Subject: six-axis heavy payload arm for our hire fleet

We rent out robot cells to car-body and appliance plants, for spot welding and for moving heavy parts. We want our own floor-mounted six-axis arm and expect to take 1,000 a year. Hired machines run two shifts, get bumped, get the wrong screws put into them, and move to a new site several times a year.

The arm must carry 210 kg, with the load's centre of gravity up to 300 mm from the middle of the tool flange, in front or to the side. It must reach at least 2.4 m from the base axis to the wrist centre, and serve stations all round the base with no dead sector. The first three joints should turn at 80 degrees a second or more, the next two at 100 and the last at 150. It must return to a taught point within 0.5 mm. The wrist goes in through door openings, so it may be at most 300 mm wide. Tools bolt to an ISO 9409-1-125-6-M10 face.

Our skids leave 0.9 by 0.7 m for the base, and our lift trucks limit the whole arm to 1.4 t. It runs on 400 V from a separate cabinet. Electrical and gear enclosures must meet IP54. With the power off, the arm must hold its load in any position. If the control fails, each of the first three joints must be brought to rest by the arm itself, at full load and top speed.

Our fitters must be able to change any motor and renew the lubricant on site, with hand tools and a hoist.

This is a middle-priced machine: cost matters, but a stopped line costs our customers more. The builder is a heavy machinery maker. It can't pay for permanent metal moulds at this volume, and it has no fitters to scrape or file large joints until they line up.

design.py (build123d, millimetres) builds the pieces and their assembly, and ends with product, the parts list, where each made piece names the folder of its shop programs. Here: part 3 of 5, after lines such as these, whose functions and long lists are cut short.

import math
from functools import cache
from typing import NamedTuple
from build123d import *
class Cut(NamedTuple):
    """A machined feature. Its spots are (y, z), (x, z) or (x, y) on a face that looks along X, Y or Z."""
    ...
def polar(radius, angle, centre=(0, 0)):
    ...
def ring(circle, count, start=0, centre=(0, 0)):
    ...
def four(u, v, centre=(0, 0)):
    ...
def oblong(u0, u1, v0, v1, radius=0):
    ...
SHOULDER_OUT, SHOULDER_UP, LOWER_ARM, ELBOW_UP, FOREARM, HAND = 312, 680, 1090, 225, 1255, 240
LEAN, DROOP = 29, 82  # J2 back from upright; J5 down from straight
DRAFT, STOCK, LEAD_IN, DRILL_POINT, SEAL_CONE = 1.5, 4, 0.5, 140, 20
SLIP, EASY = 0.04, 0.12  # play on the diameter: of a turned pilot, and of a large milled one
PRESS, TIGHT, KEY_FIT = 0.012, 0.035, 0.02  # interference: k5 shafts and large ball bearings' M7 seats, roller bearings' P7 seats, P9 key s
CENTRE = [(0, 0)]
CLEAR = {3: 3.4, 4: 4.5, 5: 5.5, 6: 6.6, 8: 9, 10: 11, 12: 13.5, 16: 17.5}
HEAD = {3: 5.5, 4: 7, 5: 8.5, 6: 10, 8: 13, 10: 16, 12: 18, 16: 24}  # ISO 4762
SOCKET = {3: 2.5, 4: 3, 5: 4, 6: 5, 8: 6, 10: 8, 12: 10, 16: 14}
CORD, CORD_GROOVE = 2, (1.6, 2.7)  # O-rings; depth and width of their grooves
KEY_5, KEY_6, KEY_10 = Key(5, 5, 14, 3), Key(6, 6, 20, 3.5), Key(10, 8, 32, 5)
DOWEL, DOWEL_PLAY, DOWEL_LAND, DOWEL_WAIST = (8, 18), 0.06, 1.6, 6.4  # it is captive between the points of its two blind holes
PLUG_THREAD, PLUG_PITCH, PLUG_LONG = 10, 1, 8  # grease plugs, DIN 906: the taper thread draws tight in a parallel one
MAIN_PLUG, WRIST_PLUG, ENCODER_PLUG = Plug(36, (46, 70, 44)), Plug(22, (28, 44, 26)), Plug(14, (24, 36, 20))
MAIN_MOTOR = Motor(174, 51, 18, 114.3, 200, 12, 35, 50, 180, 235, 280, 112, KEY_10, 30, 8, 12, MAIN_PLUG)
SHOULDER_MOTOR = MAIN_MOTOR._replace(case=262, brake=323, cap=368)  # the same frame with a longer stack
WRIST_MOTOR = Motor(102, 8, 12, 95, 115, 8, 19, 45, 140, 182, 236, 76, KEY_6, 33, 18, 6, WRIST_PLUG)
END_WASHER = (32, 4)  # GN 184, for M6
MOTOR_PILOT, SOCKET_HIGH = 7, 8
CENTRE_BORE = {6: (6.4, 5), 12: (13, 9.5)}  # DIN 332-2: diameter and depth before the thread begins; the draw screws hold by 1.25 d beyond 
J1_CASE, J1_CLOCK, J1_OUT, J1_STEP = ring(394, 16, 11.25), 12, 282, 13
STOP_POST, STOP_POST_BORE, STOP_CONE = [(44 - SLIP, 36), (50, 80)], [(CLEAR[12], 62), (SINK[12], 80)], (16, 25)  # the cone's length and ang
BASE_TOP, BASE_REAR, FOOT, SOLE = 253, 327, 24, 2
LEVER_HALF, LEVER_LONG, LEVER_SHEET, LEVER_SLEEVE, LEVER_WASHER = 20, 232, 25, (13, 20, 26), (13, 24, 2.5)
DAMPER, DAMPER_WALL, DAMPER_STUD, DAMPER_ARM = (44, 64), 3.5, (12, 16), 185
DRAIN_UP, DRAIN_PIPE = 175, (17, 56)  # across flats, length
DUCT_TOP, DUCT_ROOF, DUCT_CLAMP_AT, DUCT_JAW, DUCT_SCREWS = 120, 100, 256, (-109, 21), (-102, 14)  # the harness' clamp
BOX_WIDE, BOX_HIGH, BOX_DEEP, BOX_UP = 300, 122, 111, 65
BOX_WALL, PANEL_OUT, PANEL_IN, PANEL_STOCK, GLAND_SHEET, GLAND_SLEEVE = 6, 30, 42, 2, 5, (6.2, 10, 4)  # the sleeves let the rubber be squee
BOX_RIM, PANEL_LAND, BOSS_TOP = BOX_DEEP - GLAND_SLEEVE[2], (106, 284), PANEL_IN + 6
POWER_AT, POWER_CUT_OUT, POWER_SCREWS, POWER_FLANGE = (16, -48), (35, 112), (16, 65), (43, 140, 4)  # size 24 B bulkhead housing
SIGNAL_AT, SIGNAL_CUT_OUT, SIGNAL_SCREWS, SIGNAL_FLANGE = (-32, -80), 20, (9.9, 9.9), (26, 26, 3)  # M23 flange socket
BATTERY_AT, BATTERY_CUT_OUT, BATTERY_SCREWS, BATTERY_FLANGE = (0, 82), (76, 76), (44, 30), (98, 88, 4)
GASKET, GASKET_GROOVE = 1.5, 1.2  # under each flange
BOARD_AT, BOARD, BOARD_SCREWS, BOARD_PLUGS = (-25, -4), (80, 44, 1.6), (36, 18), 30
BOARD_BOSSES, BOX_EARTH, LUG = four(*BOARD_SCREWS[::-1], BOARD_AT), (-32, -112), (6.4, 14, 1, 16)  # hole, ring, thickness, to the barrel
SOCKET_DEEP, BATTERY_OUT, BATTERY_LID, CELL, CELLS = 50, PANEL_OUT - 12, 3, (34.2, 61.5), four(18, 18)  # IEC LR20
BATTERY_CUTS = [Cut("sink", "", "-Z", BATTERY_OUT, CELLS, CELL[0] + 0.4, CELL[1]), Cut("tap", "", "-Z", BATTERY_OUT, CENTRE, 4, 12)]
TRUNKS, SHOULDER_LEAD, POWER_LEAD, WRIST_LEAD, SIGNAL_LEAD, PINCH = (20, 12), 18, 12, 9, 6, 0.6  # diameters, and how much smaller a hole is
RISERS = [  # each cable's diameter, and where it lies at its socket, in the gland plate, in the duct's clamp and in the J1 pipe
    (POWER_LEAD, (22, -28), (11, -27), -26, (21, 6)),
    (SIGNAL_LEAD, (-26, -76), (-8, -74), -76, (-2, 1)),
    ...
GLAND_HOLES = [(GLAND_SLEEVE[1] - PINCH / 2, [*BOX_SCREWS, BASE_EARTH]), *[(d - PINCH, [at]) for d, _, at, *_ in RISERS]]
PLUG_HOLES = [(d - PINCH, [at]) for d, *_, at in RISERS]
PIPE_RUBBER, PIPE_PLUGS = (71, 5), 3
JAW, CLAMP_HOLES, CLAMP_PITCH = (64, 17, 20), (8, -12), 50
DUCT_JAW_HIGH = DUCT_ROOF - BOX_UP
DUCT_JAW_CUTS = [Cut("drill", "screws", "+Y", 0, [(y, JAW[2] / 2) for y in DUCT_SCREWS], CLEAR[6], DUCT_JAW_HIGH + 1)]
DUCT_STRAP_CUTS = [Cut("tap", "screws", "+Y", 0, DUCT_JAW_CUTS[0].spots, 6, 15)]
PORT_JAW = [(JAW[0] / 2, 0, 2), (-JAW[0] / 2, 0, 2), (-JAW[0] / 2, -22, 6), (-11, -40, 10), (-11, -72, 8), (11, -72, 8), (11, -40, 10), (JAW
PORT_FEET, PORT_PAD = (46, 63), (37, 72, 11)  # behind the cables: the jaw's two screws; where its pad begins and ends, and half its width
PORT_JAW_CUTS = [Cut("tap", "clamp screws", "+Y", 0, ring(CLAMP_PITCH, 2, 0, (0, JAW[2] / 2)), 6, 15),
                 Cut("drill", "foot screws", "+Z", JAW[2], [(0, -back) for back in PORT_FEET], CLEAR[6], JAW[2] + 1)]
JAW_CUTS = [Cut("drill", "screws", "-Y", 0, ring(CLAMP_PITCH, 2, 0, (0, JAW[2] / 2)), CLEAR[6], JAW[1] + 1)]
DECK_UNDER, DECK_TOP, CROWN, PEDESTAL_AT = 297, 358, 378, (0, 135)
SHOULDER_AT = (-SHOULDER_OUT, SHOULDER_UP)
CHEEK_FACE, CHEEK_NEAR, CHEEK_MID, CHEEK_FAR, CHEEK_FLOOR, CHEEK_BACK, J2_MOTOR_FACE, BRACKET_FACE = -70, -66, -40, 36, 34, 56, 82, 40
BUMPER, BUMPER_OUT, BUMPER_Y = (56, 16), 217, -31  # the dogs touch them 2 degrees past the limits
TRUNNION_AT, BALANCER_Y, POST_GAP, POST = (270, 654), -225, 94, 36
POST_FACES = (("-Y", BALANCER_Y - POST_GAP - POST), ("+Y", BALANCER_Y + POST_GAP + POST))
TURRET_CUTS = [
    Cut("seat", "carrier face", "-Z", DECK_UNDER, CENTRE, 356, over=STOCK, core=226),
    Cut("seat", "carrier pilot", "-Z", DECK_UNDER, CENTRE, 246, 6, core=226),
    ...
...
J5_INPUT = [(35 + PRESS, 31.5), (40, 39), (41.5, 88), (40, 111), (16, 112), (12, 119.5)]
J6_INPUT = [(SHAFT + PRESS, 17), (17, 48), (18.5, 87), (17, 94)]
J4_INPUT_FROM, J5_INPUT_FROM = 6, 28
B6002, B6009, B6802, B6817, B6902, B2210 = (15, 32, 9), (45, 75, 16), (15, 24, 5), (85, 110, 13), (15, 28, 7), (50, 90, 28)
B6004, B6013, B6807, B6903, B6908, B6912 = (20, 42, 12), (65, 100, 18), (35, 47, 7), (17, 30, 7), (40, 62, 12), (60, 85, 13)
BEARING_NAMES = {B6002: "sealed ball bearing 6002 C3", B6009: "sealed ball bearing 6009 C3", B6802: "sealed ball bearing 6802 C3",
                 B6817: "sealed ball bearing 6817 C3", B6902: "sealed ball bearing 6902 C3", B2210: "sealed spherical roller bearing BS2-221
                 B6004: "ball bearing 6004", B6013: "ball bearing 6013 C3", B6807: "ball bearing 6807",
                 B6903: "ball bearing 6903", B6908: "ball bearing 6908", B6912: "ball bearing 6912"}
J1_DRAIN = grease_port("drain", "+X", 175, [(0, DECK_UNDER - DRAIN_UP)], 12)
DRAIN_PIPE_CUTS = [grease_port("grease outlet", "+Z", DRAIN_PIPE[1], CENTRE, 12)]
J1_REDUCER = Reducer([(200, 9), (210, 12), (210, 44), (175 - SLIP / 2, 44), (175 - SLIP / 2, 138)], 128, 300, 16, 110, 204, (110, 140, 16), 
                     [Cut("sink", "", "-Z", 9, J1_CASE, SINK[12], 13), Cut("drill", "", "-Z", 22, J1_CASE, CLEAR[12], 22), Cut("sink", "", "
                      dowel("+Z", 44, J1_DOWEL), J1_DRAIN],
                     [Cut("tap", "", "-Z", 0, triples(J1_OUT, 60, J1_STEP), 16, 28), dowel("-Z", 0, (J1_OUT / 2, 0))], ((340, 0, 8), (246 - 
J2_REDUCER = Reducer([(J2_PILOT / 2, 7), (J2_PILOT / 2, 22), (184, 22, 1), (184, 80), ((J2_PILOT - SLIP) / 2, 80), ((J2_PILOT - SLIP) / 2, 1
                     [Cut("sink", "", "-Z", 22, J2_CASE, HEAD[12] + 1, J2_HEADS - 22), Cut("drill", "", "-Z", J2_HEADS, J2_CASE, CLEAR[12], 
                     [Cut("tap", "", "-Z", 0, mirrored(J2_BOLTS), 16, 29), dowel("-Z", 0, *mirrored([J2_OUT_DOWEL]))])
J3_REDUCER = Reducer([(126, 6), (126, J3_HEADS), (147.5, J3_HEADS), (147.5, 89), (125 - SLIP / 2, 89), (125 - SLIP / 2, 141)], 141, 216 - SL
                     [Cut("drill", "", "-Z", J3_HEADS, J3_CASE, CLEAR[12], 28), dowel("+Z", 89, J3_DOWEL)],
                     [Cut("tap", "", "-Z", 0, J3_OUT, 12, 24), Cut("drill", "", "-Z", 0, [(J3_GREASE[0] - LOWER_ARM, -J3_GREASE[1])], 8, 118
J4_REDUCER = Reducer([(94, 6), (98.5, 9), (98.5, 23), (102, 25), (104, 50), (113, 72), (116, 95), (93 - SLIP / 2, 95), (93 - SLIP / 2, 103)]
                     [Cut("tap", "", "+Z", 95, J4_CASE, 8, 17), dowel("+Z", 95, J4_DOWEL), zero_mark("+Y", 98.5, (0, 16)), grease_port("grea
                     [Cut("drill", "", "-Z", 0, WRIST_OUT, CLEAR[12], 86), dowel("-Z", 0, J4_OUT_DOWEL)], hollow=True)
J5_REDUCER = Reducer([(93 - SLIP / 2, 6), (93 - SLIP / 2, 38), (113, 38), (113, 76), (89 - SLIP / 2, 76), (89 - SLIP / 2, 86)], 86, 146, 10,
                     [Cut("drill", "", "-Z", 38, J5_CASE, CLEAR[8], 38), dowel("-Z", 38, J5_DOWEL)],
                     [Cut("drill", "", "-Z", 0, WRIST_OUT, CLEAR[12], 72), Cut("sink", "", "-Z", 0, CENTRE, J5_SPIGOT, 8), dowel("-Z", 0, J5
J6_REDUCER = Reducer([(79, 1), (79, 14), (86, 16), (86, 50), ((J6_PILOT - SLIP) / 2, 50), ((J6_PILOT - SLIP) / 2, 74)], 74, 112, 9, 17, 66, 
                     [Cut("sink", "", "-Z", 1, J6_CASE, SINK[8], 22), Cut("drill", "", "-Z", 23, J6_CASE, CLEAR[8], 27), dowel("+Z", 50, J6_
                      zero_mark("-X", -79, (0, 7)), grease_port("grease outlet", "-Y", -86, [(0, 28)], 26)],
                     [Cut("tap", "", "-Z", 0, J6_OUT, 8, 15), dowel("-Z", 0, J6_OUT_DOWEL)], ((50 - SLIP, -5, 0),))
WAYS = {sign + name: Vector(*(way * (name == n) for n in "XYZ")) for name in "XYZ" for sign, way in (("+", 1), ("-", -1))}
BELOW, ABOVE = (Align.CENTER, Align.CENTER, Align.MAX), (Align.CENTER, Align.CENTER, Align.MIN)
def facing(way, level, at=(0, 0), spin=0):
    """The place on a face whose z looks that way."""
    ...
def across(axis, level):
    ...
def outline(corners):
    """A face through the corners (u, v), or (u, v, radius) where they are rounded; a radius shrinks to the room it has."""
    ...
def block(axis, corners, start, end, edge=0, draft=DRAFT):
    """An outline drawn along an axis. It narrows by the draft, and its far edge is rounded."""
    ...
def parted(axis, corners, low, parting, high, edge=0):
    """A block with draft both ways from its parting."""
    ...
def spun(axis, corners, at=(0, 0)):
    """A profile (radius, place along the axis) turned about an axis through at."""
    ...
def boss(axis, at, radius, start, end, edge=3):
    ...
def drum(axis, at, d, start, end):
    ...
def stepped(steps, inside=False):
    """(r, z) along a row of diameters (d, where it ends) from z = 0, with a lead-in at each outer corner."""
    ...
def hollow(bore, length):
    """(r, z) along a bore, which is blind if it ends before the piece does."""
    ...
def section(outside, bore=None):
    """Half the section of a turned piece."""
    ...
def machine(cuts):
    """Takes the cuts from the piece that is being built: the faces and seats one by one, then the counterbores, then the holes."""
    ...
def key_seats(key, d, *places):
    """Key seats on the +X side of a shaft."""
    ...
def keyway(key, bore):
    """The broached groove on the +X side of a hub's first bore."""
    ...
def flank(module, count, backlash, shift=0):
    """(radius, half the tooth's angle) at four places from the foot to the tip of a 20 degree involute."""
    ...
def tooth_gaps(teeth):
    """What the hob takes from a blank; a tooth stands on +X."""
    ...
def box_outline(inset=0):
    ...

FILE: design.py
@cache
def elbow_skin():
    with BuildPart() as skin:
        add([spun("X", profile, FOREARM_AXIS) for profile in (GEAR_CASE, WHEEL_BOSS)])
        add(parted("Y", MOTOR_BLOCK, -MOTOR_BLOCK_HALF, 0, MOTOR_BLOCK_HALF, 4))
        add(block("Y", CASE_PANEL, -MOTOR_BLOCK_HALF - 1, -MOTOR_BLOCK_HALF + 4, 2), mode=Mode.SUBTRACT)
        add([block("Y", CASE_STEP, side * (MOTOR_BLOCK_HALF + 1), side * (MOTOR_BLOCK_HALF - 3)) for side in (1, -1)], mode=Mode.SUBTRACT)
        add(parted("Y", LOW_BLOCK, -LOW_BLOCK_HALF, 0, LOW_BLOCK_HALF, 4))
        add(parted("Y", ELBOW_NECK, NECK_NEAR, 0, NECK_FAR + 3, 3))
        add(block("Y", NECK_STEP, NECK_NEAR - 1, NECK_STEP_FACE), mode=Mode.SUBTRACT)
        add(spun("Y", ELBOW_DRUM))
        add(block("Y", [(*at, 20) for at in four(93, 93)], -60, J3_MOTOR_FACE + STOCK))
        add([parted("Y", corners, -122, -100, -84, 3) for corners in ELBOW_LUGS])
        add(boss("Y", CASE_BOSS, 28, -90, CASE_BOSS_FACE - STOCK, 0))
        (x, z), (start, end, half) = ELBOW_CLAMP_AT, PORT_PAD
        add(parted("Y", oblong(x - half - 4, x + half + 4, z + start - 4, z + end + 4, 9), -70, 0, ELBOW_CLAMP_FACE + 3))
    return skin.part


def elbow_rooms():
    with BuildPart() as gears:
        add([spun("X", profile, FOREARM_AXIS) for profile in (GEAR_ROOM, WHEEL_ROOM)])
        add([spun("X", [(0, start), (44, start, 6), (44, -40), (0, -40)], at) for at, start in ((J4_MOTOR_AT, -192), (J5_MOTOR_AT, -192), (J6_MOTOR_AT, -170))])
    return [gears.part, spun("Y", DRUM_ROOM), block("Y", NECK_ROOM, NECK_FAR + 40, NECK_NEAR + 16, 4, draft=0)]


@cache
def make_elbow_housing():
    with BuildPart() as housing:
        add(elbow_skin())
        add(elbow_rooms(), mode=Mode.SUBTRACT)
        machine(ELBOW_CUTS)
    return housing.part


@cache
def forearm_skin():
    with BuildPart() as skin:
        add(spun("Z", FOREARM_SKIN))
        add([boss("X", at, 12, 56, FOREARM_PAD_TOP, 2) for at in FOREARM_PADS])
    return skin.part


def forearm_rooms():
    return [spun("Z", FOREARM_ROOM) - [boss("X", at, 11, 64, 47, 0) for at in FOREARM_PADS]]


@cache
def make_forearm():
    with BuildPart() as forearm:
        add(forearm_skin())
        add(forearm_rooms(), mode=Mode.SUBTRACT)
        machine(FOREARM_CUTS)
    return forearm.part


@cache
def wrist_body_skin():
    with BuildPart() as skin:
        add(spun("X", WRIST_NECK))
        add(spun("Y", WRIST_BARREL))
        add(boss("Z", NECK_BOSS, 13, -30, -52, 4))
        add(parted("Z", WRIST_PAD, -13, 0, 13))
    return skin.part


def wrist_body_rooms():
    return [spun("X", WRIST_NECK_ROOM) + spun("Y", WRIST_BARREL_ROOM)]


@cache
def make_wrist_body():
    with BuildPart() as body:
        add(wrist_body_skin())
        add(wrist_body_rooms(), mode=Mode.SUBTRACT)
        machine(WRIST_CUTS)
    return body.part


def side_arm(wide, start, end):
    with BuildPart() as part:
        with BuildSketch(across("Y", start)):
            SlotCenterPoint((0, LAY / 2), (0, LAY), wide)
        extrude(amount=start - end)
    return part.part

@cache
def tilting_housing_skin():
    with BuildPart() as skin:
        add(spun("Z", HAND_CONE))
        add(block("Z", oblong(-HAND_HALF, HAND_HALF, RING_FACE + 2, -30), 0, J6_FACE, draft=0), mode=Mode.INTERSECT)
        add(spun("Z", HAND_BELL))
        add(block("Y", HAND_GAP, -FORK_IN, FORK_IN, draft=0), mode=Mode.SUBTRACT)
        add(spun("Y", HAND_RING))
        add(parted("X", HAND_RIB, -13, 0, 13, 3))
        add(side_arm(SIDE_WIDE, FORK_IN, SIDE_FACE + 3))
    return skin.part


def tilting_housing_rooms():
    gears = side_arm(SIDE_ROOM, SIDE_FLOOR, 140) + drum("Y", (0, 0), 102, 40, 90) + spun("Y", LAY_ROOM, (0, LAY)) + spun("Z", BELL_ROOM)
    return [spun("Y", RING_ROOM), gears]


@cache
def make_tilting_housing():
    with BuildPart() as housing:
        add(tilting_housing_skin())
        add(tilting_housing_rooms(), mode=Mode.SUBTRACT)
        machine(HAND_CUTS)
    return housing.part


# ---------------------------------------------------------------- Turned and hobbed pieces

J5_QUILL_CUTS = key_seats(KEY_5, LARGE_MITRE[3], LARGE_KEY_AT - QUILL_FROM)
J6_STUB_CUTS = key_seats(KEY_5, SHAFT, J6_TEETH.end / 2)
SPINDLE_CUTS = key_seats(KEY_5, SHAFT, SMALL_KEY_AT - SHAFT_FROM)
CROSS_SHAFT_CUTS = key_seats(KEY_5, SHAFT, SMALL_KEY_AT - SHAFT_FROM, SIDE_KEY_AT - SHAFT_FROM)


def turned(outside, bore=None, cuts=()):
    with BuildPart() as part:
        revolve(section(outside, bore), Axis.Z)
        machine(cuts)
    return part.part


def gear(outside, bore, teeth, key=None, cuts=()):
    with BuildPart() as part:
        revolve(section(outside, bore), Axis.Z)
        add(tooth_gaps(teeth), mode=Mode.SUBTRACT)
        if key:
            add(keyway(key, bore), mode=Mode.SUBTRACT)
        machine(cuts)
    return part.part


def spline_shaft(outside, bore, tube, *wheels, cuts=()):
    with BuildPart() as part:
        revolve(section(outside, bore), Axis.Z)
        for teeth in (*wheels, spline_teeth(outside, tube)):
            add(tooth_gaps(teeth), mode=Mode.SUBTRACT)
        machine(cuts)
    return part.part


def make_j1_pinion():
    return gear(J1_PINION, J1_PINION_BORE, J1_PINION_TEETH, KEY_10)


def make_centre_gear():
    return gear(CENTRE_GEAR, CENTRE_GEAR_BORE, CENTRE_GEAR_TEETH, cuts=CENTRE_GEAR_CUTS)


def make_wrist_pinion():
    return gear(PINION, PINION_BORE, PINION_TEETH, KEY_6)


def make_j6_pinion():
    return gear(J6_PINION, J6_PINION_BORE, J6_PINION_TEETH, KEY_6)


def make_j6_wheel():
    return gear(J6_WHEEL, J6_WHEEL_BORE, J6_TEETH, KEY_5)


def make_j4_gear():
    return spline_shaft(J4_GEAR, J4_GEAR_BORE, J4_TUBE, TUBE_TEETH)


def make_j5_gear():
    return spline_shaft(J5_GEAR, J5_GEAR_BORE, J5_TUBE, TUBE_TEETH)


def make_side_gear():
    return gear(SIDE_GEAR, SIDE_GEAR_BORE, SIDE_TEETH, KEY_5)


def post_outside():
    """Its conical end rolls on the J1 lever as that tilts."""
    (d, length), (cone, angle) = STOP_POST[-1], STOP_CONE
    return stepped(STOP_POST)[:-2] + [(d / 2, length - cone), (d / 2 - cone * math.tan(math.radians(angle)), length)]


def make_stop_post():
    with BuildPart() as post:
        revolve(Plane.XZ * outline(post_outside() + stepped(STOP_POST_BORE, inside=True)[::-1]), Axis.Z)
    return post.part


def pipe_inside():
    """Its lower end is flared for the cables."""
    return stepped(PIPE_BORE, inside=True)[:-2] + PIPE_FLARE


def make_cable_pipe():
    with BuildPart() as pipe:
        revolve(Plane.XZ * outline(stepped(PIPE) + pipe_inside()[::-1]), Axis.Z)
        machine(PIPE_CUTS)
    return pipe.part


def make_rod():
    return turned(ROD, cuts=ROD_CUTS)


def make_bush():
    return turned(BUSH, BUSH_BORE, BUSH_CUTS)


def make_spring_seat():
    return turned(SPRING_SEAT, cuts=SPRING_SEAT_CUTS)


def make_trunnion_pin():
    return turned(TRUNNION_PIN, TRUNNION_PIN_BORE)


def make_crank_pin():
    return turned(CRANK_PIN, CRANK_PIN_BORE)


def make_j5_quill():
    return spline_shaft(J5_QUILL, J5_QUILL_BORE, J5_TUBE, cuts=J5_QUILL_CUTS)


def cross_quill_outside():
    """Its shoulder goes first through the support seal, against the lip."""
    (_, shoulder), (d, _) = CROSS_QUILL
    steps, cone = stepped(CROSS_QUILL), (d - QUILL_CONE) / 2 / math.tan(math.radians(SEAL_CONE))
    return [*steps[:3], (QUILL_CONE / 2, shoulder), (d / 2, shoulder + cone), *steps[-2:]]


def make_cross_quill():
    with BuildPart() as quill:
        revolve(Plane.XZ * outline(cross_quill_outside() + stepped(QUILL_BORE, inside=True)[::-1]), Axis.Z)
        machine(CROSS_QUILL_CUTS)
    return quill.part


def make_lay_quill():
    return turned(LAY_QUILL, QUILL_BORE, LAY_QUILL_CUTS)


def make_tool_flange():
    return turned(TOOL_FLANGE, TOOL_FLANGE_BORE, TOOL_FLANGE_CUTS)


def make_j6_stub():
    (d, angle), end = STUB_CENTRE, J6_STUB[-1][1]
    with BuildPart() as stub:
        add(spline_shaft(J6_STUB, None, J6_TUBE, cuts=J6_STUB_CUTS))
        add(spun("Z", [(0, end), (0, end - d / 2 / math.tan(math.radians(angle / 2))), (d / 2, end)]), mode=Mode.SUBTRACT)
    return stub.part


def make_j6_spindle():
    return spline_shaft(SPINDLE, None, J6_TUBE, cuts=SPINDLE_CUTS)


def make_cross_shaft():
    return turned(CROSS_SHAFT, cuts=CROSS_SHAFT_CUTS)


def make_round_cover():
    with BuildPart() as cover:
        revolve(Plane.XZ * outline(ROUND_COVER + hollow(ROUND_COVER_BORE, ROUND_COVER[-1][1])[::-1]), Axis.Z)
        machine(ROUND_COVER_CUTS)
    return cover.part


def spline_bore(tube):
    """The broach's outline; a groove stands on +X."""
    teeth = spline_teeth(splined([(0, 0)], tube), tube)
    _, *side, (_, tip) = flank(teeth.module, teeth.count, 0, teeth.shift)
    side.append(((tube.spline - SLIP) / 2, tip))
    groove = [(r, -a) for r, a in side] + side[::-1]
    return [polar(r, a + k * 360 / teeth.count) for k in range(teeth.count) for r, a in groove]


def tube_profiles(tube, span):
    """Outside and inside. Each end is flared to a rim of 1, bored for its shaft's pilot, and relieved where the broach ends."""
    length = span[0] - span[1]
    outside = [(tube.outside, length - tube.land[1]), (tube.land[0], length)] if tube.land else [(tube.outside, length)]
    seat, bore, relief, end = (tube.spline + SLIP) / 2, tube.spline / 2 - 1, tube.spline / 2 + 0.3, entry(tube) + 1
    mouth = [(seat, TUBE_FLARE), (seat, SPLINE_PILOT), (bore + 0.3, SPLINE_PILOT), (bore, SPLINE_PILOT + 0.3),
             (bore, end), (relief, end), (relief, end + SPLINE_RELIEF), (bore, end + SPLINE_RELIEF)]
    return stepped(outside), [(outside[0][0] / 2 - 1, 0), *mouth, *[(r, length - z) for r, z in mouth[::-1]], (outside[-1][0] / 2 - 1, length)]


def broached(tube, span):
    length, deep = span[0] - span[1], entry(tube) + SPLINE_RELIEF / 2
    return (0, deep), (length - deep, length)


def make_drive_tube(tube, span):
    outside, inside = tube_profiles(tube, span)
    with BuildPart() as part:
        revolve(Plane.XZ * outline(outside + inside[::-1]), Axis.Z)
        add([block("Z", spline_bore(tube), *ends, draft=0) for ends in broached(tube, span)], mode=Mode.SUBTRACT)
    return part.part


def make_spring(spring):
    return sleeve(spring.outside - 2 * spring.wire, spring.outside, 0, SPRING_FITTED)


# ---------------------------------------------------------------- Plates, sheet metal and the board


def plate(corners, thickness, holes=(), cuts=()):
    with BuildPart() as part:
        with BuildSketch():
            add(outline(corners))
            for d, spots in holes:
                with Locations(*spots):
                    Circle(d / 2, mode=Mode.SUBTRACT)
        extrude(amount=thickness)
        machine(cuts)
    return part.part


def make_end_plate():
    return plate(END_PLATE, END_SHEET, cuts=END_PLATE_CUTS)


def make_arm_cover():
    return plate(ARM_COVER, COVER_SHEET, cuts=ARM_COVER_CUTS)


def make_side_cover():
    return plate(SIDE_COVER, SIDE_SHEET, SIDE_COVER_HOLES)


def make_cable_bracket():
    return plate(CABLE_BRACKET, BRACKET_SHEET, BRACKET_HOLES, BRACKET_CUTS)


def make_battery_board():
    return plate(four(BOARD[0] / 2, BOARD[1] / 2), BOARD[2], [(3.2, four(*BOARD_SCREWS))])


def make_gland_plate():
    return plate(box_outline(2), GLAND_SHEET, GLAND_HOLES)


def make_pipe_plug():
    with BuildPart() as plug:
        Cylinder(PIPE_RUBBER[0] / 2, PIPE_RUBBER[1], align=ABOVE)
        for d, spots in PLUG_HOLES:
            with Locations(*spots):
                Hole(d / 2)
    return plug.part


def make_clamp_jaw():
    length, height, thickness = JAW
    return plate(oblong(-length / 2, length / 2, 0, height, 2), thickness, [(d - PINCH, [(at, height)]) for d, at in zip(TRUNKS, CLAMP_HOLES)], JAW_CUTS)


def port_jaw_blank():
    return plate(PORT_JAW, JAW[2], [(d - PINCH, [(at, 0)]) for d, at in zip(TRUNKS, CLAMP_HOLES)])


def make_port_jaw():
    with BuildPart() as jaw:
        add(port_jaw_blank())
        machine(PORT_JAW_CUTS)
    return jaw.part


def duct_clamp_half(cuts):
    corners = [(DUCT_JAW[0], 0, 1), (DUCT_JAW[0], -DUCT_JAW_HIGH, 3), (DUCT_JAW[1], -DUCT_JAW_HIGH, 3), (DUCT_JAW[1], 0, 1)]
    return plate(corners, JAW[2], [(d - PINCH, [(at, 0)]) for d, *_, at, _ in RISERS], cuts)


def make_duct_jaw():
    return duct_clamp_half(DUCT_JAW_CUTS)


def make_duct_strap():
    return duct_clamp_half(DUCT_STRAP_CUTS)


def make_stop_lever():
    corners = [(-LEVER_HALF, -LEVER_HALF, 17), (LEVER_LONG, -LEVER_HALF, 6), (LEVER_LONG, LEVER_HALF, 6), (-LEVER_HALF, LEVER_HALF, 17)]
    return plate(corners, LEVER_SHEET, [(LEVER_SLEEVE[1] + 0.4, CENTRE)])


def make_junction_plate():
    return plate(JUNCTION_PLATE, JUNCTION_SHEET, [(CLEAR[5], JUNCTION_SCREWS)])


# ---------------------------------------------------------------- Standard parts


def sleeve(bore, d, start, end):
    with BuildPart() as part:
        revolve(Plane.XZ * outline(oblong(bore / 2, d / 2, start, end)), Axis.Z)
    return part.part


def hexagon(flats, start, end):
    return block("Z", ring(flats / math.cos(math.radians(30)), 6), start, end, draft=0)


@cache
def make_screw(d, length, countersunk=False):
    """ISO 4762, or ISO 10642."""
    head = [(d / 2, -0.62 * d), (1.12 * d, 0), (0, 0)] if countersunk else [(d / 2, 0), (HEAD[d] / 2, 0), (HEAD[d] / 2, 0.9 * d), (HEAD[d] / 2 - 0.09 * d, d), (0, d)]
    top = head[-1][1]
    with BuildPart() as screw:
        revolve(Plane.XZ * outline([(0, -length), (d / 2 - LEAD_IN, -length), (d / 2, LEAD_IN - length), *head]), Axis.Z)
        add(hexagon(0.6 * d if countersunk else SOCKET[d], top - 0.55 * d, top), mode=Mode.SUBTRACT)
    return screw.part


def make_set_screw(d, length):
    """ISO 4026; also a DIN 906 plug, whose taper thread stands at its gauge diameter."""
    with BuildPart() as screw:
        Cylinder(d / 2, length, align=BELOW)
        chamfer(screw.edges().sort_by(Axis.Z)[0], 0.12 * d)
        add(hexagon(d / 2, -d / 2, 0), mode=Mode.SUBTRACT)
    return screw.part


def make_bumper():
    """A urethane pad on an M8 stud."""
    with BuildPart() as bumper:
        Cylinder(BUMPER[0] / 2, BUMPER[1], align=ABOVE)
        fillet(bumper.edges().sort_by(Axis.Z)[-1], 2)
        Cylinder(4, 12, align=BELOW)
    return bumper.part


def make_damper():
    """A thin steel tube between two caps; it folds at an even force."""
    (d, length), (stud_d, stud_long) = DAMPER, DAMPER_STUD
    with BuildPart() as damper:
        revolve(section([DAMPER]), Axis.Z)
        Cylinder(stud_d / 2, stud_long, align=BELOW)
        add([sleeve(0, d - 2 * DAMPER_WALL, 3, length - 6), hexagon(SOCKET[8], length - 4, length)], mode=Mode.SUBTRACT)
    return damper.part


def make_end_washer():
    return turned([END_WASHER], cuts=[Cut("countersink", "", "+Z", END_WASHER[1], CENTRE, 6, END_WASHER[1])])


def make_dowel():
    """Its round shank is pressed in below z = 0; its head is relieved to a diamond, with the lands on Y."""
    d, half = DOWEL[0], DOWEL[1] / 2
    r = (d - DOWEL_PLAY) / 2
    x, y = polar(r, math.degrees(math.acos(DOWEL_LAND / 2 / r)))
    with BuildPart() as pin:
        Cylinder((d + PRESS) / 2, half, align=BELOW)
        Cylinder(r, half, align=ABOVE)
        rims = pin.edges().filter_by(GeomType.CIRCLE).sort_by(Axis.Z)
        chamfer([rims[0], rims[-1]], 0.1 * d)
        with BuildSketch():
            with PolarLocations(0, 2):
                add(outline([(DOWEL_WAIST / 2, 0), (x, y), (x, d), (d, d), (d, -d), (x, -d), (x, -y)]))
        extrude(amount=half, mode=Mode.SUBTRACT)
    return pin.part


def make_drain_pipe():
    flats, length = DRAIN_PIPE
    with BuildPart() as pipe:
        add([hexagon(flats, 0, length), sleeve(0, PLUG_THREAD, -PLUG_LONG, 0)])
        add(sleeve(0, 6, -PLUG_LONG, length), mode=Mode.SUBTRACT)
        machine(DRAIN_PIPE_CUTS)
    return pipe.part


def make_circlip():
    bore, d, thickness = CIRCLIP
    with BuildPart() as clip:
        add(sleeve(bore, d, 0, thickness))
        with Locations((d / 2, 0)):
            Box(d / 2, 2, thickness, align=ABOVE, mode=Mode.SUBTRACT)
    return clip.part


def make_earth_lug():
    """DIN 46234; its barrel lies toward +Y."""
    hole, d, thickness, reach = LUG
    with BuildPart() as lug:
        with BuildSketch():
            Circle(d / 2)
            Rectangle(6, reach + 3, align=(Align.CENTER, Align.MIN))
            Circle(hole / 2, mode=Mode.SUBTRACT)
        extrude(amount=thickness)
        add(drum("Y", (0, 3), 5.6, reach - 3, reach + 3))
    return lug.part


@cache
def make_key(key):
    """It lies along Z, with its floor at x = 0."""
    with BuildPart() as part:
        with BuildSketch(Plane(facing("+X", 0))):
            SlotOverall(key.length, key.width)
        extrude(amount=key.height)
    return part.part


def raceway(sizes, play=0):
    """(r, z) across the inner ring's outside."""
    bore, d, width = sizes
    land, groove = bore / 2 + 0.16 * (d - bore) + play, bore / 2 + 0.11 * (d - bore) + play
    return [(land, 0.3), (land, 0.25 * width + play), (groove, 0.35 * width + play), (groove, 0.65 * width - play), (land, 0.75 * width - play), (land, width - 0.3)]


def make_inner_ring(sizes):
    bore, _, width = sizes
    land = raceway(sizes)[0][0]
    with BuildPart() as part:
        revolve(Plane.XZ * outline([(bore / 2, 0, 0.3), (land, 0), *raceway(sizes)[1:-1], (land, width), (bore / 2, width, 0.3)]), Axis.Z)
    return part.part


def make_outer_ring(sizes):
    """With its rolling elements and seals."""
    bore, d, width = sizes
    land = (d - 0.3 * (d - bore)) / 2
    with BuildPart() as part:
        revolve(Plane.XZ * outline([(land, 0.3), (land, 0), (d / 2, 0, 0.6), (d / 2, width, 0.6), (land, width), (land, width - 0.3), *raceway(sizes, 0.03)[::-1]]), Axis.Z)
    return part.part


def make_mitre_gear(sizes):
    """The cones' apex is the origin; a tooth and the keyway stand on +X."""
    module, count, face, bore, hub, back = sizes
    cone = module * count / math.sqrt(2)
    toe = 1 - face / cone
    root, tip = (((cone + rise) / math.sqrt(2), (cone - rise) / math.sqrt(2)) for rise in (-1.25 * module, module))
    side = [(r * math.sin(math.radians(a)), r * math.cos(math.radians(a)) - cone) for r, a in flank(module, count * math.sqrt(2), MITRE_BACKLASH)]
    side = [(side[0][0], -1.5 * module), *side]
    heel = Plane((module * count / 2, 0, module * count / 2), x_dir=(0, 1, 0), z_dir=(-1, 0, -1))
    profile = side + [(-u, v) for u, v in side[::-1]]
    with BuildPart() as tooth:
        loft([heel.offset(cone * (1 - share)) * outline([(u * share, v * share) for u, v in profile]) for share in (0.995, toe + 0.005)], ruled=True)
    with BuildPart() as part:
        front, rim = (root[0] * toe - 1, root[1] * toe + 1), (root[0] - 2, root[1] + 2)
        revolve(Plane.XZ * outline([(bore / 2, front[1]), front, (root[0] * toe, root[1] * toe), root, rim, (hub / 2, rim[1]), (hub / 2, back), (bore / 2, back)]), Axis.Z)
        with PolarLocations(0, count):
            add(tooth.part)
        add(keyway(KEY_5, [(bore, back)]), mode=Mode.SUBTRACT)
        machine(mitre_cuts(sizes))
    return part.part


def mitre_cuts(sizes):
    """The set screw stands halfway along the hub, a quarter turn from the key."""
    module, count, _, bore, hub, back = sizes
    return [Cut("tap", "set screw", "+Y", hub / 2, [(0, (module * count / 2 + 4 + back) / 2)], SET_SCREW[0], (hub - bore) / 2 + 1)]


def o_ring_groove(d, z):
    return sleeve(d - 2 * CORD_GROOVE[0], d + 1, z - CORD_GROOVE[1] / 2, z + CORD_GROOVE[1] / 2)


def make_o_ring(d, z):
    with BuildPart() as part:
        with Locations((0, 0, z)):
            Torus(d / 2 - CORD_GROOVE[0] + CORD / 2, CORD / 2)
    return part.part


def spline_ring_bore(tube):
    return tube.spline - 2.5


def make_spline_ring(tube):
    with BuildPart() as part:
        Torus((spline_ring_bore(tube) + SPLINE_CORD) / 2, SPLINE_CORD / 2)
    return part.part


def make_shaft_seal(sizes):
    """DIN 3760 A, as it is before lip and rim are squeezed."""
    bore, d, width = sizes
    return sleeve(bore - PINCH, d + PINCH / 3, 0, width)


def make_plug(sizes):
    """An angled, keyed plug; its lead leaves toward -Y."""
    with BuildPart() as plug:
        Box(*sizes.size, align=ABOVE)
        fillet(plug.edges().filter_by(Axis.Y).group_by(Axis.Z)[-1], sizes.socket / 2)
        add(keyed_socket(sizes), mode=Mode.SUBTRACT)
    return plug.part


def keyed_socket(plug):
    with BuildPart() as socket:
        Cylinder(plug.socket / 2, SOCKET_HIGH, align=ABOVE)
        with Locations((plug.socket / 2, 0)):
            Box(3, 3, SOCKET_HIGH, align=ABOVE)
    return socket.part


def gasket_ring(window, thickness=GASKET, spread=0):
    """Round a window of the panel; with spread, its groove."""
    with BuildPart() as part:
        with BuildSketch(Plane.XY.offset(PANEL_OUT - GASKET_GROOVE)):
            if isinstance(window, tuple):
                for more, mode in ((6 + spread, Mode.ADD), (1 - spread, Mode.SUBTRACT)):
                    RectangleRounded(window[0] + more, window[1] + more, 3 + more / 2, mode=mode)
            else:
                Circle((window + 3.4 + spread) / 2)
                Circle((window + 0.4 - spread) / 2, mode=Mode.SUBTRACT)
        extrude(amount=thickness)
    return part.part


def panel_flange(sizes, window, screws, d):
    """It lies on the outside of the box's panel."""
    high, wide, thickness = sizes
    with BuildPart() as flange:
        add(Pos(0, 0, PANEL_OUT - thickness) * plate([(*at, 3) for at in four(high / 2, wide / 2)], thickness, [(CLEAR[d], four(*screws))]))
        add(gasket_ring(window, GASKET_GROOVE, 0.8), mode=Mode.SUBTRACT)
    return flange.part


def panel_body(window, start, end):
    return block("Z", [(*at, 4) for at in four(window[0] / 2 - 0.6, window[1] / 2 - 0.6)], end, start, draft=0)


def make_power_socket():
    with BuildPart() as socket:
        add([panel_flange(POWER_FLANGE, POWER_CUT_OUT, POWER_SCREWS, 4), panel_body(POWER_CUT_OUT, 1, SOCKET_DEEP)])
        add(block("Z", [(*at, 3) for at in four(14, 52)], 1, 7, draft=0), mode=Mode.SUBTRACT)
        with Locations((0, 0, 7)), GridLocations(6.5, 10, 4, 10):
            Cylinder(1.5, 12, align=ABOVE, mode=Mode.SUBTRACT)
    return socket.part


def make_signal_socket():
    face = PANEL_OUT - SIGNAL_FLANGE[2]
    with BuildPart() as socket:
        add([panel_flange(SIGNAL_FLANGE, SIGNAL_CUT_OUT, SIGNAL_SCREWS, 3), sleeve(0, 22, PANEL_OUT - 21, face), sleeve(0, SIGNAL_CUT_OUT - 0.4, face, SOCKET_DEEP)])
        add(sleeve(0, 18, 0, PANEL_OUT - 10), mode=Mode.SUBTRACT)
    return socket.part


def make_battery_case():
    with BuildPart() as case:
        add([panel_flange(BATTERY_FLANGE, BATTERY_CUT_OUT, BATTERY_SCREWS, 4), panel_body(BATTERY_CUT_OUT, BATTERY_OUT, BATTERY_OUT + CELL[1] + 3)])
        machine(BATTERY_CUTS)
    return case.part


def make_battery_lid():
    return plate([(*at, 4) for at in four(BATTERY_CUT_OUT[0] / 2, BATTERY_CUT_OUT[1] / 2)], BATTERY_LID, [(CLEAR[4], CENTRE)])


def make_breakout_boot():
    with BuildPart() as boot:
        revolve(Plane.XZ * outline(BOOT), Axis.Z)
        with Locations(*BOOT_FINGERS):
            Cylinder(FINGER[0] / 2, FINGER[1], align=ABOVE)
    return boot.part


def make_boot_clip():
    """DIN 3016; its screw stands on the Z axis, and its loop lies toward +X."""
    bore, band, width, reach = BOOT_CLIP
    centre = (reach, bore / 2 + band)
    with BuildPart() as clip:
        add(plate([(-width / 2, -width / 2, 7), (reach - 1, -width / 2), (reach - 1, width / 2), (-width / 2, width / 2, 7)], 2 * band, [(CLEAR[5], CENTRE)]))
        add(drum("Y", centre, bore + 2 * band, -width / 2, width / 2))
        add(drum("Y", centre, bore, -width, width), mode=Mode.SUBTRACT)
    return clip.part


def make_grommet():
    with BuildPart() as grommet:
        revolve(section([(PORT + 10, 3), (PORT + PINCH, 3 + ARM_WALL), (PORT + 4, 6 + ARM_WALL)]), Axis.Z)
        for d, at in zip(TRUNKS, CLAMP_HOLES):
            with Locations((0, at)):
                Hole((d - PINCH) / 2)
    return grommet.part


# ---------------------------------------------------------------- Servo motors


def octagon(flats, corner):
    a, b = flats / 2, flats / 2 - corner
    return [(a, -b), (a, b), (b, a), (-b, a), (-a, b), (-a, -b), (-b, -a), (b, -a)]


def motor_bearings(m):
    """Outside diameter, width, and where each of the two begins."""
    return 2 * m.shaft + 2, 12, (-m.flange - 2, 4 - m.case)


def motor_sockets(m):
    return [facing("+X", m.square / 2, (0, 34 - m.case), 180), facing("+X", m.cap_across / 2, (0, 22 - m.cap), 180)]


def motor_flutes(m):
    """Room for the key that tightens the four bolts."""
    return [Cut("sink", "", "-Z", -m.brake, ring(m.circle, 4, 45), 2.2 * m.bolt + 2, m.brake - m.flange)]

def make_motor_case(m):
    d, width, starts = motor_bearings(m)
    with BuildPart() as case:
        add(block("Z", [(*at, m.bolt) for at in four(m.square / 2, m.square / 2)], 0, -m.flange, draft=0))
        add(block("Z", octagon(m.square, m.corner), -m.flange, -m.case, draft=0))
        revolve(section([(m.pilot - SLIP, MOTOR_PILOT)]), Axis.Z)
        add(motor_sockets(m)[0] * keyed_socket(m.plug))
        add([sleeve(0, m.square - 16, 20 - m.case, -m.flange - 6), sleeve(0, m.shaft + 0.2, -m.case, MOTOR_PILOT)], mode=Mode.SUBTRACT)
        add([sleeve(0, d, start, start + width) for start in starts], mode=Mode.SUBTRACT)
        add(o_ring_groove(m.pilot, MOTOR_PILOT / 2), mode=Mode.SUBTRACT)
        machine([Cut("drill", "", "+Z", 0, ring(m.circle, 4, 45), CLEAR[m.bolt], m.flange), *motor_flutes(m)])
    return case.part


def make_motor_stator(m):
    return sleeve(0.56 * m.square + 1, m.square - 16, 20 - m.case, -m.flange - 6)


def make_motor_bearing(m):
    d, width, _ = motor_bearings(m)
    return sleeve(m.shaft + 0.02, d, 0, width)


def make_motor_rotor(m):
    with BuildPart() as rotor:
        add(Pos(0, 0, -m.brake + 8) * turned([(m.shaft - SLIP, m.brake - 8 + m.shaft_length)]))
        add(sleeve(0, m.shaft + 6, MOTOR_PILOT + 0.5, m.shoulder))
        add(sleeve(0, 0.56 * m.square, 34 - m.case, -m.flange - 20))  # magnets
        add(sleeve(0, m.shaft + 8, 20.05 - m.case, -m.flange - 6.05))  # shoulders
        add(sleeve(0, 0.7 * m.square, -m.case - 12, -m.case - 6))  # brake disc
        add([sleeve(0, 10, -m.brake - 14, 8 - m.brake), sleeve(0, 44, -m.brake - 14, -m.brake - 12)])  # code disc
        machine(motor_shaft_cuts(m))
    return rotor.part


def motor_shaft_cuts(m):
    d, deep = CENTRE_BORE[m.draw_bolt]
    return [*key_seats(m.key, m.shaft, m.key_at), Cut("sink", "", "+Z", m.shaft_length, CENTRE, d, deep),
            Cut("tap", "", "+Z", m.shaft_length - deep, CENTRE, m.draw_bolt, 2 * m.draw_bolt + 4 - deep)]


def make_motor_brake(m):
    with BuildPart() as brake:
        add(block("Z", octagon(m.square - 1, m.corner), -m.case, -m.brake, 2, draft=0))
        add([sleeve(0, 0.7 * m.square + 4, -m.case - 12.3, -m.case - 5.7), sleeve(0, m.shaft + 4, -m.brake, -m.case)], mode=Mode.SUBTRACT)
        machine(motor_flutes(m))
    return brake.part


def make_motor_encoder(m):
    with BuildPart() as cap:
        add(block("Z", octagon(m.cap_across, 0.29 * m.cap_across), -m.brake, -m.cap, 2, draft=0))
        add(block("Z", octagon(m.cap_across + 8, 0.29 * m.cap_across), -m.brake, -m.brake - 10, draft=0))
        add(motor_sockets(m)[1] * keyed_socket(ENCODER_PLUG))
        add(sleeve(0, m.cap_across - 8, 4 - m.cap, -m.brake), mode=Mode.SUBTRACT)
    return cap.part


def make_encoder_board(m):
    return sleeve(0, m.cap_across - 8, -m.brake - 17.6, -m.brake - 16)


# ---------------------------------------------------------------- Cycloidal reducers


def levels(r):
    """Where the output flange, the discs and the hold flange end, and the main bearings' width."""
    return round(0.34 * r.length), round(0.65 * r.length), round(0.83 * r.length), round(0.16 * r.length)


def race(r):
    """The main bearings' outside diameter."""
    return round(r.carrier) + 2 * r.bearing


def crank_pin(r):
    return round(0.12 * r.carrier)


def posts(r, play=0):
    front, rear, _, _ = levels(r)
    with BuildPart() as post:
        revolve(Plane.XZ * outline(oblong(r.sun / 2 + 16 - play, r.carrier / 2 - 5 + play, front - play, rear + play)), Axis.Z, 52 + 2 * play)
    return [Rot(0, 0, angle - 26 - play) * post.part for angle in (60, 180, 300)]


def seal_room(r):
    """Bore, outside, start and end of the lip seal."""
    bore = max([r.carrier] + [d for d, _, end in r.lips if end > r.case[0][1]])
    return bore, round(bore) + 2 * r.bearing, r.case[0][1], r.case[0][1] + 7


def make_reducer_case(r):
    front, rear, _, _ = levels(r)
    _, seal, start, _ = seal_room(r)
    with BuildPart() as case:
        revolve(Plane.XZ * outline([(0, start), *r.case, (0, r.case[-1][1])]), Axis.Z)
        add([sleeve(0, race(r), 0, front), sleeve(0, race(r) - r.bearing, front, rear), sleeve(0, race(r), rear, r.length)], mode=Mode.SUBTRACT)
        add([sleeve(0, seal, 0, start + 14), *[o_ring_groove(*at) for at in (r.o_ring, r.cover_ring) if at]], mode=Mode.SUBTRACT)
        machine(r.case_cuts)
    return case.part


def journal_starts(r):
    return (8, levels(r)[2] - r.journal[2]) if r.journal else ()


def make_reducer_carrier(r):
    front, rear, back, _ = levels(r)
    with BuildPart() as carrier:
        add([turned([(r.carrier, front)]), sleeve(0, r.carrier, rear, back), *posts(r), *[sleeve(0, *lip) for lip in r.lips]])
        add(sleeve(0, r.sun + 2, -5 if r.hollow else 6, back), mode=Mode.SUBTRACT)
        for start in journal_starts(r):
            add(sleeve(0, r.journal[1], start, start + r.journal[2]), mode=Mode.SUBTRACT)
        add([drum("Z", at, crank_pin(r), front - 8, back) for at in ring(r.cranks, 3)], mode=Mode.SUBTRACT)
        machine(r.carrier_cuts)
    return carrier.part


def make_main_bearing(r):
    return sleeve(r.carrier + 0.06, race(r), 0, levels(r)[3])


def make_cycloid_disc(r):
    front, rear, _, _ = levels(r)
    with BuildPart() as disc:
        add(sleeve(r.sun + 8, race(r) - r.bearing - 1, front, (front + rear) / 2 - 0.5))
        add(posts(r, 3), mode=Mode.SUBTRACT)
        with PolarLocations(r.cranks / 2, 3):
            Hole(0.7 * crank_pin(r), r.length)
    return disc.part


def make_crankshaft(r):
    """With its two cams and its planet wheel."""
    front, rear, back, _ = levels(r)
    with BuildPart() as crank:
        add([sleeve(0, crank_pin(r), front - 8, back + 2), sleeve(0, 1.4 * crank_pin(r), front, rear), sleeve(0, r.cranks - r.sun - 0.5, back + 2, r.length - 2)])
    return crank.part


def make_j1_input():
    with BuildPart() as shaft:
        add(Pos(0, 0, -J1_SLEEVE_UP) * turned([(J1_REDUCER.sun - SLIP, J1_SLEEVE_UP + J1_REDUCER.length - 2)], [(CENTRE_GEAR_BORE[1][0], J1_SLEEVE_UP + J1_REDUCER.length - 2)]))
        machine(J1_INPUT_CUTS)
    return shaft.part


def make_input_gear():
    """For J2 and J3: it sits on the motor's shaft."""
    with BuildPart() as part:
        revolve(section(INPUT_GEAR, INPUT_GEAR_BORE), Axis.Z)
        add(keyway(KEY_10, INPUT_GEAR_BORE), mode=Mode.SUBTRACT)
    return part.part


def make_j4_input():
    return spline_shaft(J4_INPUT, [(41, J4_INPUT[-1][1])], J4_TUBE)


def make_j5_input():
    return turned(J5_INPUT, cuts=key_seats(KEY_5, LARGE_MITRE[3], LARGE_KEY_AT - J5_INPUT_FROM))


def make_j6_input():
    return turned(J6_INPUT, cuts=key_seats(KEY_5, SHAFT, SMALL_KEY_AT - SHAFT_FROM))


# ---------------------------------------------------------------- Where the links, motors and reducers stand

HOME, OVER = Location(), Rot(180, 0, 0)
J3_AT = polar(LOWER_ARM, 90 - LEAN, SHOULDER_AT)
ARM = facing("-Y", 0, SHOULDER_AT, 90 - LEAN)
ELBOW = Pos(J3_AT[0], 0, J3_AT[1])
WRIST = ELBOW * Pos(-FOREARM, 0, ELBOW_UP)
TILTED = WRIST * Rot(0, 270 - DROOP, 0)
BALANCER = Pos(TRUNNION_AT[0], BALANCER_Y, TRUNNION_AT[1]) * Rot(0, -BALANCER_TILT, 0)
PANEL = facing("-X", BASE_REAR + BOX_DEEP, (0, BOX_UP))
BOARD_PLACE = PANEL * facing("+Z", BOSS_TOP, BOARD_AT, 90)
J6_OUT_FACE = HAND - TOOL_FLANGE[-1][1]
CLAMP_PLACE = facing("-Y", BRACKET_FACE, CLAMP_AT, CLAMP_ANGLE)
TURRET_JAWS = [CLAMP_PLACE * Pos(0, side * JAW[2] / 2, (1 - side) * JAW[1]) * Rot(side * 90, 0, 0) for side in (1, -1)]
PORT_CLAMPS = [*[("lower arm", ARM * facing("-Z", PORT_FACE, at, -90)) for at in ARM_PORTS], ("elbow", ELBOW * facing("+Y", ELBOW_CLAMP_FACE, ELBOW_CLAMP_AT))]
DUCT_CLAMP = Pos(DUCT_CLAMP_AT, 0, BOX_UP) * Location(Plane.YZ)
CLIPS = [ELBOW * facing("+Y", NECK_FAR + JUNCTION_SHEET, at, spin) for at, spin in zip(JUNCTION_SCREWS, (180, 0))]
BOOTS = [Pos((clip * Pos(BOOT_CLIP[3], 0, BOOT_CLIP[0] / 2 + BOOT_CLIP[1])).position) for clip in CLIPS]
BUSHES = [BALANCER * facing("+X", BARREL_FRONT - BUSH[0][1], at) for at in BARRELS]
END_PLACE, DRAIN_PLACE = BALANCER * Location(across("X", BARREL_REAR)), facing("+X", J1_DRAIN.level, (0, DRAIN_UP))


def forward(x, spin=0):
    """On the forearm's axis at x from J3, looking toward the wrist."""
    return ELBOW * facing("-X", x, FOREARM_AXIS, spin)


def meshed(pinion, count, wheel, wheel_count):
    """The pinion's place, turned so that its teeth stand in the wheel's gaps; both look the same way."""
    toward = (wheel.inverse() * pinion).position
    angle = math.degrees(math.atan2(toward.Y, toward.X))
    return pinion * Rot(0, 0, (angle + 180 + angle * wheel_count / count + 180 / count) % (360 / count))


J1_ROTOR = meshed(facing("-Z", CROWN + PEDESTAL_HIGH, PEDESTAL_AT), J1_PINION_TEETH.count, facing("-Z", 0), CENTRE_GEAR_TEETH.count)
J4_ROTOR, J5_ROTOR = (meshed(ELBOW * facing("-X", CASE_REAR, at), PINION_TEETH.count, forward(0), TUBE_TEETH.count) for at in (J4_MOTOR_AT, J5_MOTOR_AT))
J6_ROTOR = meshed(ELBOW * facing("-X", CASE_LOW_REAR, J6_MOTOR_AT), J6_TEETH.count, forward(0), J6_TEETH.count)
J2_ROTOR, J3_ROTOR = facing("-Y", J2_MOTOR_FACE, SHOULDER_AT), ELBOW * facing("-Y", J3_MOTOR_FACE)
MAIN_CASES = [("turret", facing("-Z", CROWN + PEDESTAL_HIGH, PEDESTAL_AT)), ("elbow", J3_ROTOR * Rot(0, 0, 90))]
SHOULDER_CASES = [("turret", J2_ROTOR * Rot(0, 0, -90))]
WRIST_CASES = [("elbow", ELBOW * facing("-X", level, at, spin)) for level, at, spin in ((CASE_REAR, J4_MOTOR_AT, -90), (CASE_REAR, J5_MOTOR_AT, 90), (CASE_LOW_REAR, J6_MOTOR_AT, 90))]
MAIN_ROTORS, SHOULDER_ROTORS = [("J1 rotor", J1_ROTOR), ("J3 rotor", J3_ROTOR)], [("J2 rotor", J2_ROTOR)]
WRIST_ROTORS = [("J4 rotor", J4_ROTOR), ("J5 rotor", J5_ROTOR), ("J6 rotor", J6_ROTOR)]
MOTORS = {"Main": (MAIN_MOTOR, MAIN_CASES, MAIN_ROTORS), "Shoulder": (SHOULDER_MOTOR, SHOULDER_CASES, SHOULDER_ROTORS), "Wrist": (WRIST_MOTOR, WRIST_CASES, WRIST_ROTORS)}

# For each reducer: its sizes, the case's body, the carrier's body, its place, and how far the carrier is turned
REDUCERS = {
    "J1": (J1_REDUCER, "base", "turret", facing("-Z", DECK_UNDER), 60 - J1_CLOCK),
    "J2": (J2_REDUCER, "turret", "lower arm", facing("+Y", -ARM_ROOT_FACE, SHOULDER_AT), LEAN - 90),
    "J3": (J3_REDUCER, "elbow", "lower arm", ELBOW * facing("+Y", -ARM_HEAD_FACE), LEAN - 90),
    "J4": (J4_REDUCER, "elbow", "wrist", WRIST * facing("+X", J4_FACE), 0),
    "J5": (J5_REDUCER, "hand", "wrist", TILTED * facing("-Y", J5_FACE), 270 - DROOP),
    "J6": (J6_REDUCER, "hand", "flange", TILTED * facing("-Z", J6_OUT_FACE), 0),
}


def places_of(word, pieces):
    """The body and the place of each cut with that word in its name; pieces: (body, place, cuts)."""
    return [(body, frame * facing(cut.way, cut.level, at)) for body, frame, cuts in pieces for cut in cuts if word in cut.name for at in cut.spots]


def dowel_seats(pieces, axis=(0, 0)):
    """Each is turned so that its x points at the pilot's axis."""
    pilots = places_of("dowel", [(body, frame, [cut._replace(spots=[axis]) for cut in cuts]) for body, frame, cuts in pieces])
    return [(body, Location(Plane(seat.position, x_dir=pilot.position - seat.position, z_dir=Plane(seat).z_dir)))
            for (body, seat), (_, pilot) in zip(places_of("dowel", pieces), pilots)]


REDUCER_HALVES = [half for r, case, carrier, place, turn in REDUCERS.values() for half in ((case, place, r.case_cuts), (carrier, place * Rot(0, 0, turn), r.carrier_cuts))]
DOWELS = dowel_seats(REDUCER_HALVES) + dowel_seats([("elbow", ELBOW, [cut for cut in ELBOW_CUTS if cut.way == "-X"])], FOREARM_AXIS)
DOWEL_HOSTS = [*[f"{axis} reducer {half}-1" for axis in REDUCERS for half in ("case", "carrier")], "Elbow housing-1"]
# No anvil reaches behind the carriers of J1, J4 and J6, so their dowels are pressed into the pieces that they carry
for axis, host, body, frame, cuts, way in (("J1", "Turret-1", "turret", HOME, TURRET_CUTS, "-Z"), ("J4", "Wrist body-1", "wrist", WRIST, WRIST_CUTS, "+X"),
                                           ("J6", "Tool flange-1", "flange", TILTED * Pos(0, 0, J6_OUT_FACE), TOOL_FLANGE_CUTS, "-Z")):
    pin = DOWEL_HOSTS.index(f"{axis} reducer carrier-1")
    DOWELS[pin], DOWEL_HOSTS[pin] = *dowel_seats([(body, frame, [cut for cut in cuts if cut.way == way])]), host
# Each gear room is filled with semi-fluid grease as a bath, and has an inlet at one end and an outlet at the other
GREASE_PLUGS = places_of("grease", [
    *[("balancer", place, BUSH_CUTS) for place in BUSHES],
    ("base", DRAIN_PLACE, DRAIN_PIPE_CUTS), ("turret", HOME, TURRET_CUTS), ("lower arm", ARM, ARM_CUTS), ("elbow", ELBOW, ELBOW_CUTS), ("elbow", forward(CASE_FRONT), FOREARM_CUTS),
    ("wrist", WRIST, WRIST_CUTS), ("hand", TILTED, HAND_CUTS), ("hand", TILTED * facing("-Y", RING_FACE), ROUND_COVER_CUTS), ("balancer", END_PLACE, END_PLATE_CUTS), *REDUCER_HALVES,
    (*MAIN_CASES[0], PEDESTAL_CUTS)])

# The wrist's shafts, each from the apex of its mitre gear
SMALL_GAP = 180 / SMALL_MITRE[1]
QUILL = WRIST * facing("+X", 0)
J5_SHAFT = WRIST * facing("-Y", 0)
CROSS = WRIST * facing("+Y", 0)
LAY_SHAFT = meshed(Pos((TILTED * Pos(0, 0, LAY)).position) * facing("+Y", 0), SIDE_TEETH.count, CROSS, SIDE_TEETH.count)
LAY_TURN = Plane(TILTED).z_dir.get_signed_angle(Plane(LAY_SHAFT).x_dir, WAYS["+Y"])
J6_SHAFT = TILTED * facing("+Z", LAY, spin=90 + SMALL_GAP - LAY_TURN)
CROSS_SHAFTS = [("cross shaft", CROSS), ("lay shaft", LAY_SHAFT)]
CROSS_QUILL_AT, LAY_QUILL_AT = WRIST * facing("+Y", QUILL_FROM), TILTED * facing("+Y", QUILL_FROM, (0, LAY))

# ---------------------------------------------------------------- The parts list, filled as the copies are placed

PLACED, SCREWS, VOLUMES = {}, {}, {}


def along(place, z):
    return place * Pos(0, 0, z)


def on(body, *places):
    return [(body, place) for place in places]


def spread(body, frame, way, level, spots):
    return on(body, *[frame * facing(way, level, at) for at in spots])


def moved(seats, *shifts):
    return [(body, place * shift) for body, place in seats for shift in shifts]


def stacked(seats, *heights):
    return moved(seats, *[Pos(0, 0, z) for z in heights])


def keyed(seats, key, d, *heights):
    return moved(seats, *[Pos(d / 2 - key.sunk, 0, z) for z in heights])


def spline_rings(span, at_elbow, at_wrist):
    inward = SPLINE_RING_AT - TUBE_GAP
    return on(at_elbow, forward(span[0] - inward)) + on(at_wrist, forward(span[1] + inward))


def set_screws(name, sizes):
    return bolt_seats(PLACED[name], "+Y", sizes[3] / 2 + SET_SCREW[1], mitre_cuts(sizes)[0].spots)


def case_of(axis):
    return on(REDUCERS[axis][1], REDUCERS[axis][3])


def carrier_of(axis):
    return on(REDUCERS[axis][2], REDUCERS[axis][3] * Rot(0, 0, REDUCERS[axis][4]))


def copies(name, piece, seats):
    PLACED[name], VOLUMES[name] = seats, piece.volume
    return [place * piece for _, place in seats]


def screws(name, d, length, seats, finish="blackened steel", countersunk=False):
    SCREWS[name] = {"bought": f"{'ISO10642' if countersunk else 'ISO4762'} M{d}x{length}", "finish": finish}
    return copies(name, make_screw(d, length, countersunk), seats)


def bolt_seats(seats, way, level, spots):
    return moved(seats, *[facing(way, level, at) for at in spots])


def motor_part(size, part):
    m, cases, rotors = MOTORS[size]
    make, seats = {
        "case": (make_motor_case, cases),
        "stator": (make_motor_stator, cases),
        "rotor": (make_motor_rotor, rotors),
        "bearing": (make_motor_bearing, stacked(cases, *motor_bearings(m)[2])),
        "brake": (make_motor_brake, cases),
        "encoder": (make_motor_encoder, cases),
        "encoder board": (make_encoder_board, cases),
        "O ring": (lambda m: make_o_ring(m.pilot, MOTOR_PILOT / 2), cases),
    }[part]
    return copies(f"{size} motor {part}", make(m), seats)


def motor_keys(size):
    m, _, rotors = MOTORS[size]
    return copies(f"{size} motor key", make_key(m.key), keyed(rotors, m.key, m.shaft, m.key_at))


def motor_bolts(size, length):
    m, cases, _ = MOTORS[size]
    return screws(f"{size} motor bolt", m.bolt, length, bolt_seats(cases, "-Z", -m.flange, ring(m.circle, 4, 45)))


def plug_seats(socket, *sizes):
    return [seat for size in sizes for seat in moved(MOTORS[size][1], motor_sockets(MOTORS[size][0])[socket])]


def reducer_part(axis, part):
    r, case, carrier = REDUCERS[axis][0], case_of(axis), carrier_of(axis)
    front, rear, _, width = levels(r)
    make, seats = {
        "case": (make_reducer_case, case),
        "carrier": (make_reducer_carrier, carrier),
        "main bearing": (make_main_bearing, stacked(case, front - width, rear)),
        "cycloid disc": (make_cycloid_disc, stacked(carrier, 0, (rear - front) / 2)),
        "crankshaft": (make_crankshaft, moved(carrier, *[Pos(*at) for at in ring(r.cranks, 3)])),
        "input bearing": (lambda r: sleeve(r.journal[0] + 0.06, r.journal[1], 0, r.journal[2]), stacked(carrier, *journal_starts(r))),
        "lip seal": (lambda r: sleeve(*seal_room(r)), case),
        "O ring": (lambda r: make_o_ring(*r.o_ring), case),
    }[part]
    return copies(f"{axis} reducer {part}", make(r), seats)


# For each bearing: its sizes, and (outer ring's body, inner ring's body, place) of each copy
QUILL_SEATS = (0, QUILL_BORE[-1][1] - B6002[2])
BEARINGS = {
    "Trunnion": (B2210, [("turret", "balancer", along(facing(way, level, TRUNNION_AT), -30)) for way, level in POST_FACES]),
    "J4 gear": (B6013, [("elbow", "J4 shaft", forward(J4_GEAR_X - J4_GEAR[1][1]))]),
    "J4 front": (B6912, [("elbow", "J4 shaft", forward(J4_GEAR_X - J4_GEAR[3][1]))]),
    "J5 gear": (B6908, [("J4 shaft", "J5 gear", forward(J5_GEAR_X - J5_GEAR[1][1]))]),
    "J5 front": (B6807, [("J4 shaft", "J5 gear", forward(J5_GEAR_X - J5_GEAR[3][1]))]),
    "J6 stub": (B6004, [("J5 gear", "J6 gear", forward(J6_GEAR_X - J6_STUB[1][1]))]),
    "J6 front": (B6903, [("J5 gear", "J6 gear", forward(J6_GEAR_X - J6_STUB[3][1]))]),
    "Neck": (B6009, [("wrist", "J5 shaft", along(QUILL, QUILL_FROM + J5_QUILL[k][1])) for k in (1, 3)]),
    "Mitre": (B6902, [("J5 shaft", "J6 shaft", along(QUILL, QUILL_FROM))]),
    "Spindle": (B6802, [("J5 shaft", "J6 shaft", along(QUILL, QUILL_FROM + J5_QUILL_BORE[1][1]))]),
    "Cross": (B6002, [("wrist", "cross shaft", along(CROSS_QUILL_AT, z)) for z in QUILL_SEATS]),
    "Lay": (B6002, [("hand", "lay shaft", along(LAY_QUILL_AT, z)) for z in QUILL_SEATS]),
    "Support": (B6817, [("hand", "wrist", along(CROSS, SIDE_FLOOR - B6817[2]))]),
}


def bearing_rings(name, which):
    sizes, rows = BEARINGS[name]
    piece = make_inner_ring(sizes) if which == "inner" else make_outer_ring(sizes)
    return copies(f"{name} bearing {which} ring", piece, [(row[which == "inner"], row[2]) for row in rows])


# ---------------------------------------------------------------- Words for the product


def each(*names):
    return [f"{name}-{k + 1}" for name in names for k in range(len(PLACED[name]))]


def kinds(prefix):
    return [name for name in PLACED if name.startswith(prefix + " ") and name not in SCREWS and not name.endswith(" key")]


def parts(prefix, without=""):
    return each(*[name for name in kinds(prefix) if name != f"{prefix} {without}"])


def rings(name, k):
    return [f"{name} bearing {which} ring-{k}" for which in ("outer", "inner")]


def made(material, finish, *names):
    return {name: {"folder": name.lower().replace(" ", "_"), "material": material, "finish": finish} for name in names}


def bought(title, finish, grams, material="steel", tapped=()):
    return {"bought": title, "finish": finish, "material": material, "grams": grams, "threads": list(tapped)}


def unit(prefix, title, kilograms, **finishes):
    """The parts of a bought unit, which share its catalogue mass by their volumes."""
    volume = sum(VOLUMES[name] * len(PLACED[name]) for name in kinds(prefix))
    looks = {"stator": "copper", "encoder board": "green plastic", **finishes}
    entries = {}
    for name in kinds(prefix):
        grams, rubber = max(round(1000 * kilograms * VOLUMES[name] / volume), 1), name.endswith(("seal", "O ring"))
        entries[name] = bought(title, "black rubber", grams, "rubber NBR") if rubber else bought(title, looks.get(name.removeprefix(prefix + " "), "steel"), grams)
    return entries


def bearing_name(sizes):
    return f"{BEARING_NAMES[sizes]} {sizes[0]}x{sizes[1]}x{sizes[2]}"


def steel_grams(name):
    return round(VOLUMES[name] * 0.00785)


def threads(cuts):
    seats = [(cut, facing(cut.way, cut.level, at)) for cut in cuts if cut.kind == "tap" for at in cut.spots]
    return [{"male": False, "d": cut.size, "pitch": cut.pitch, "from": place.position, "to": along(place, -cut.depth).position} for cut, place in seats]
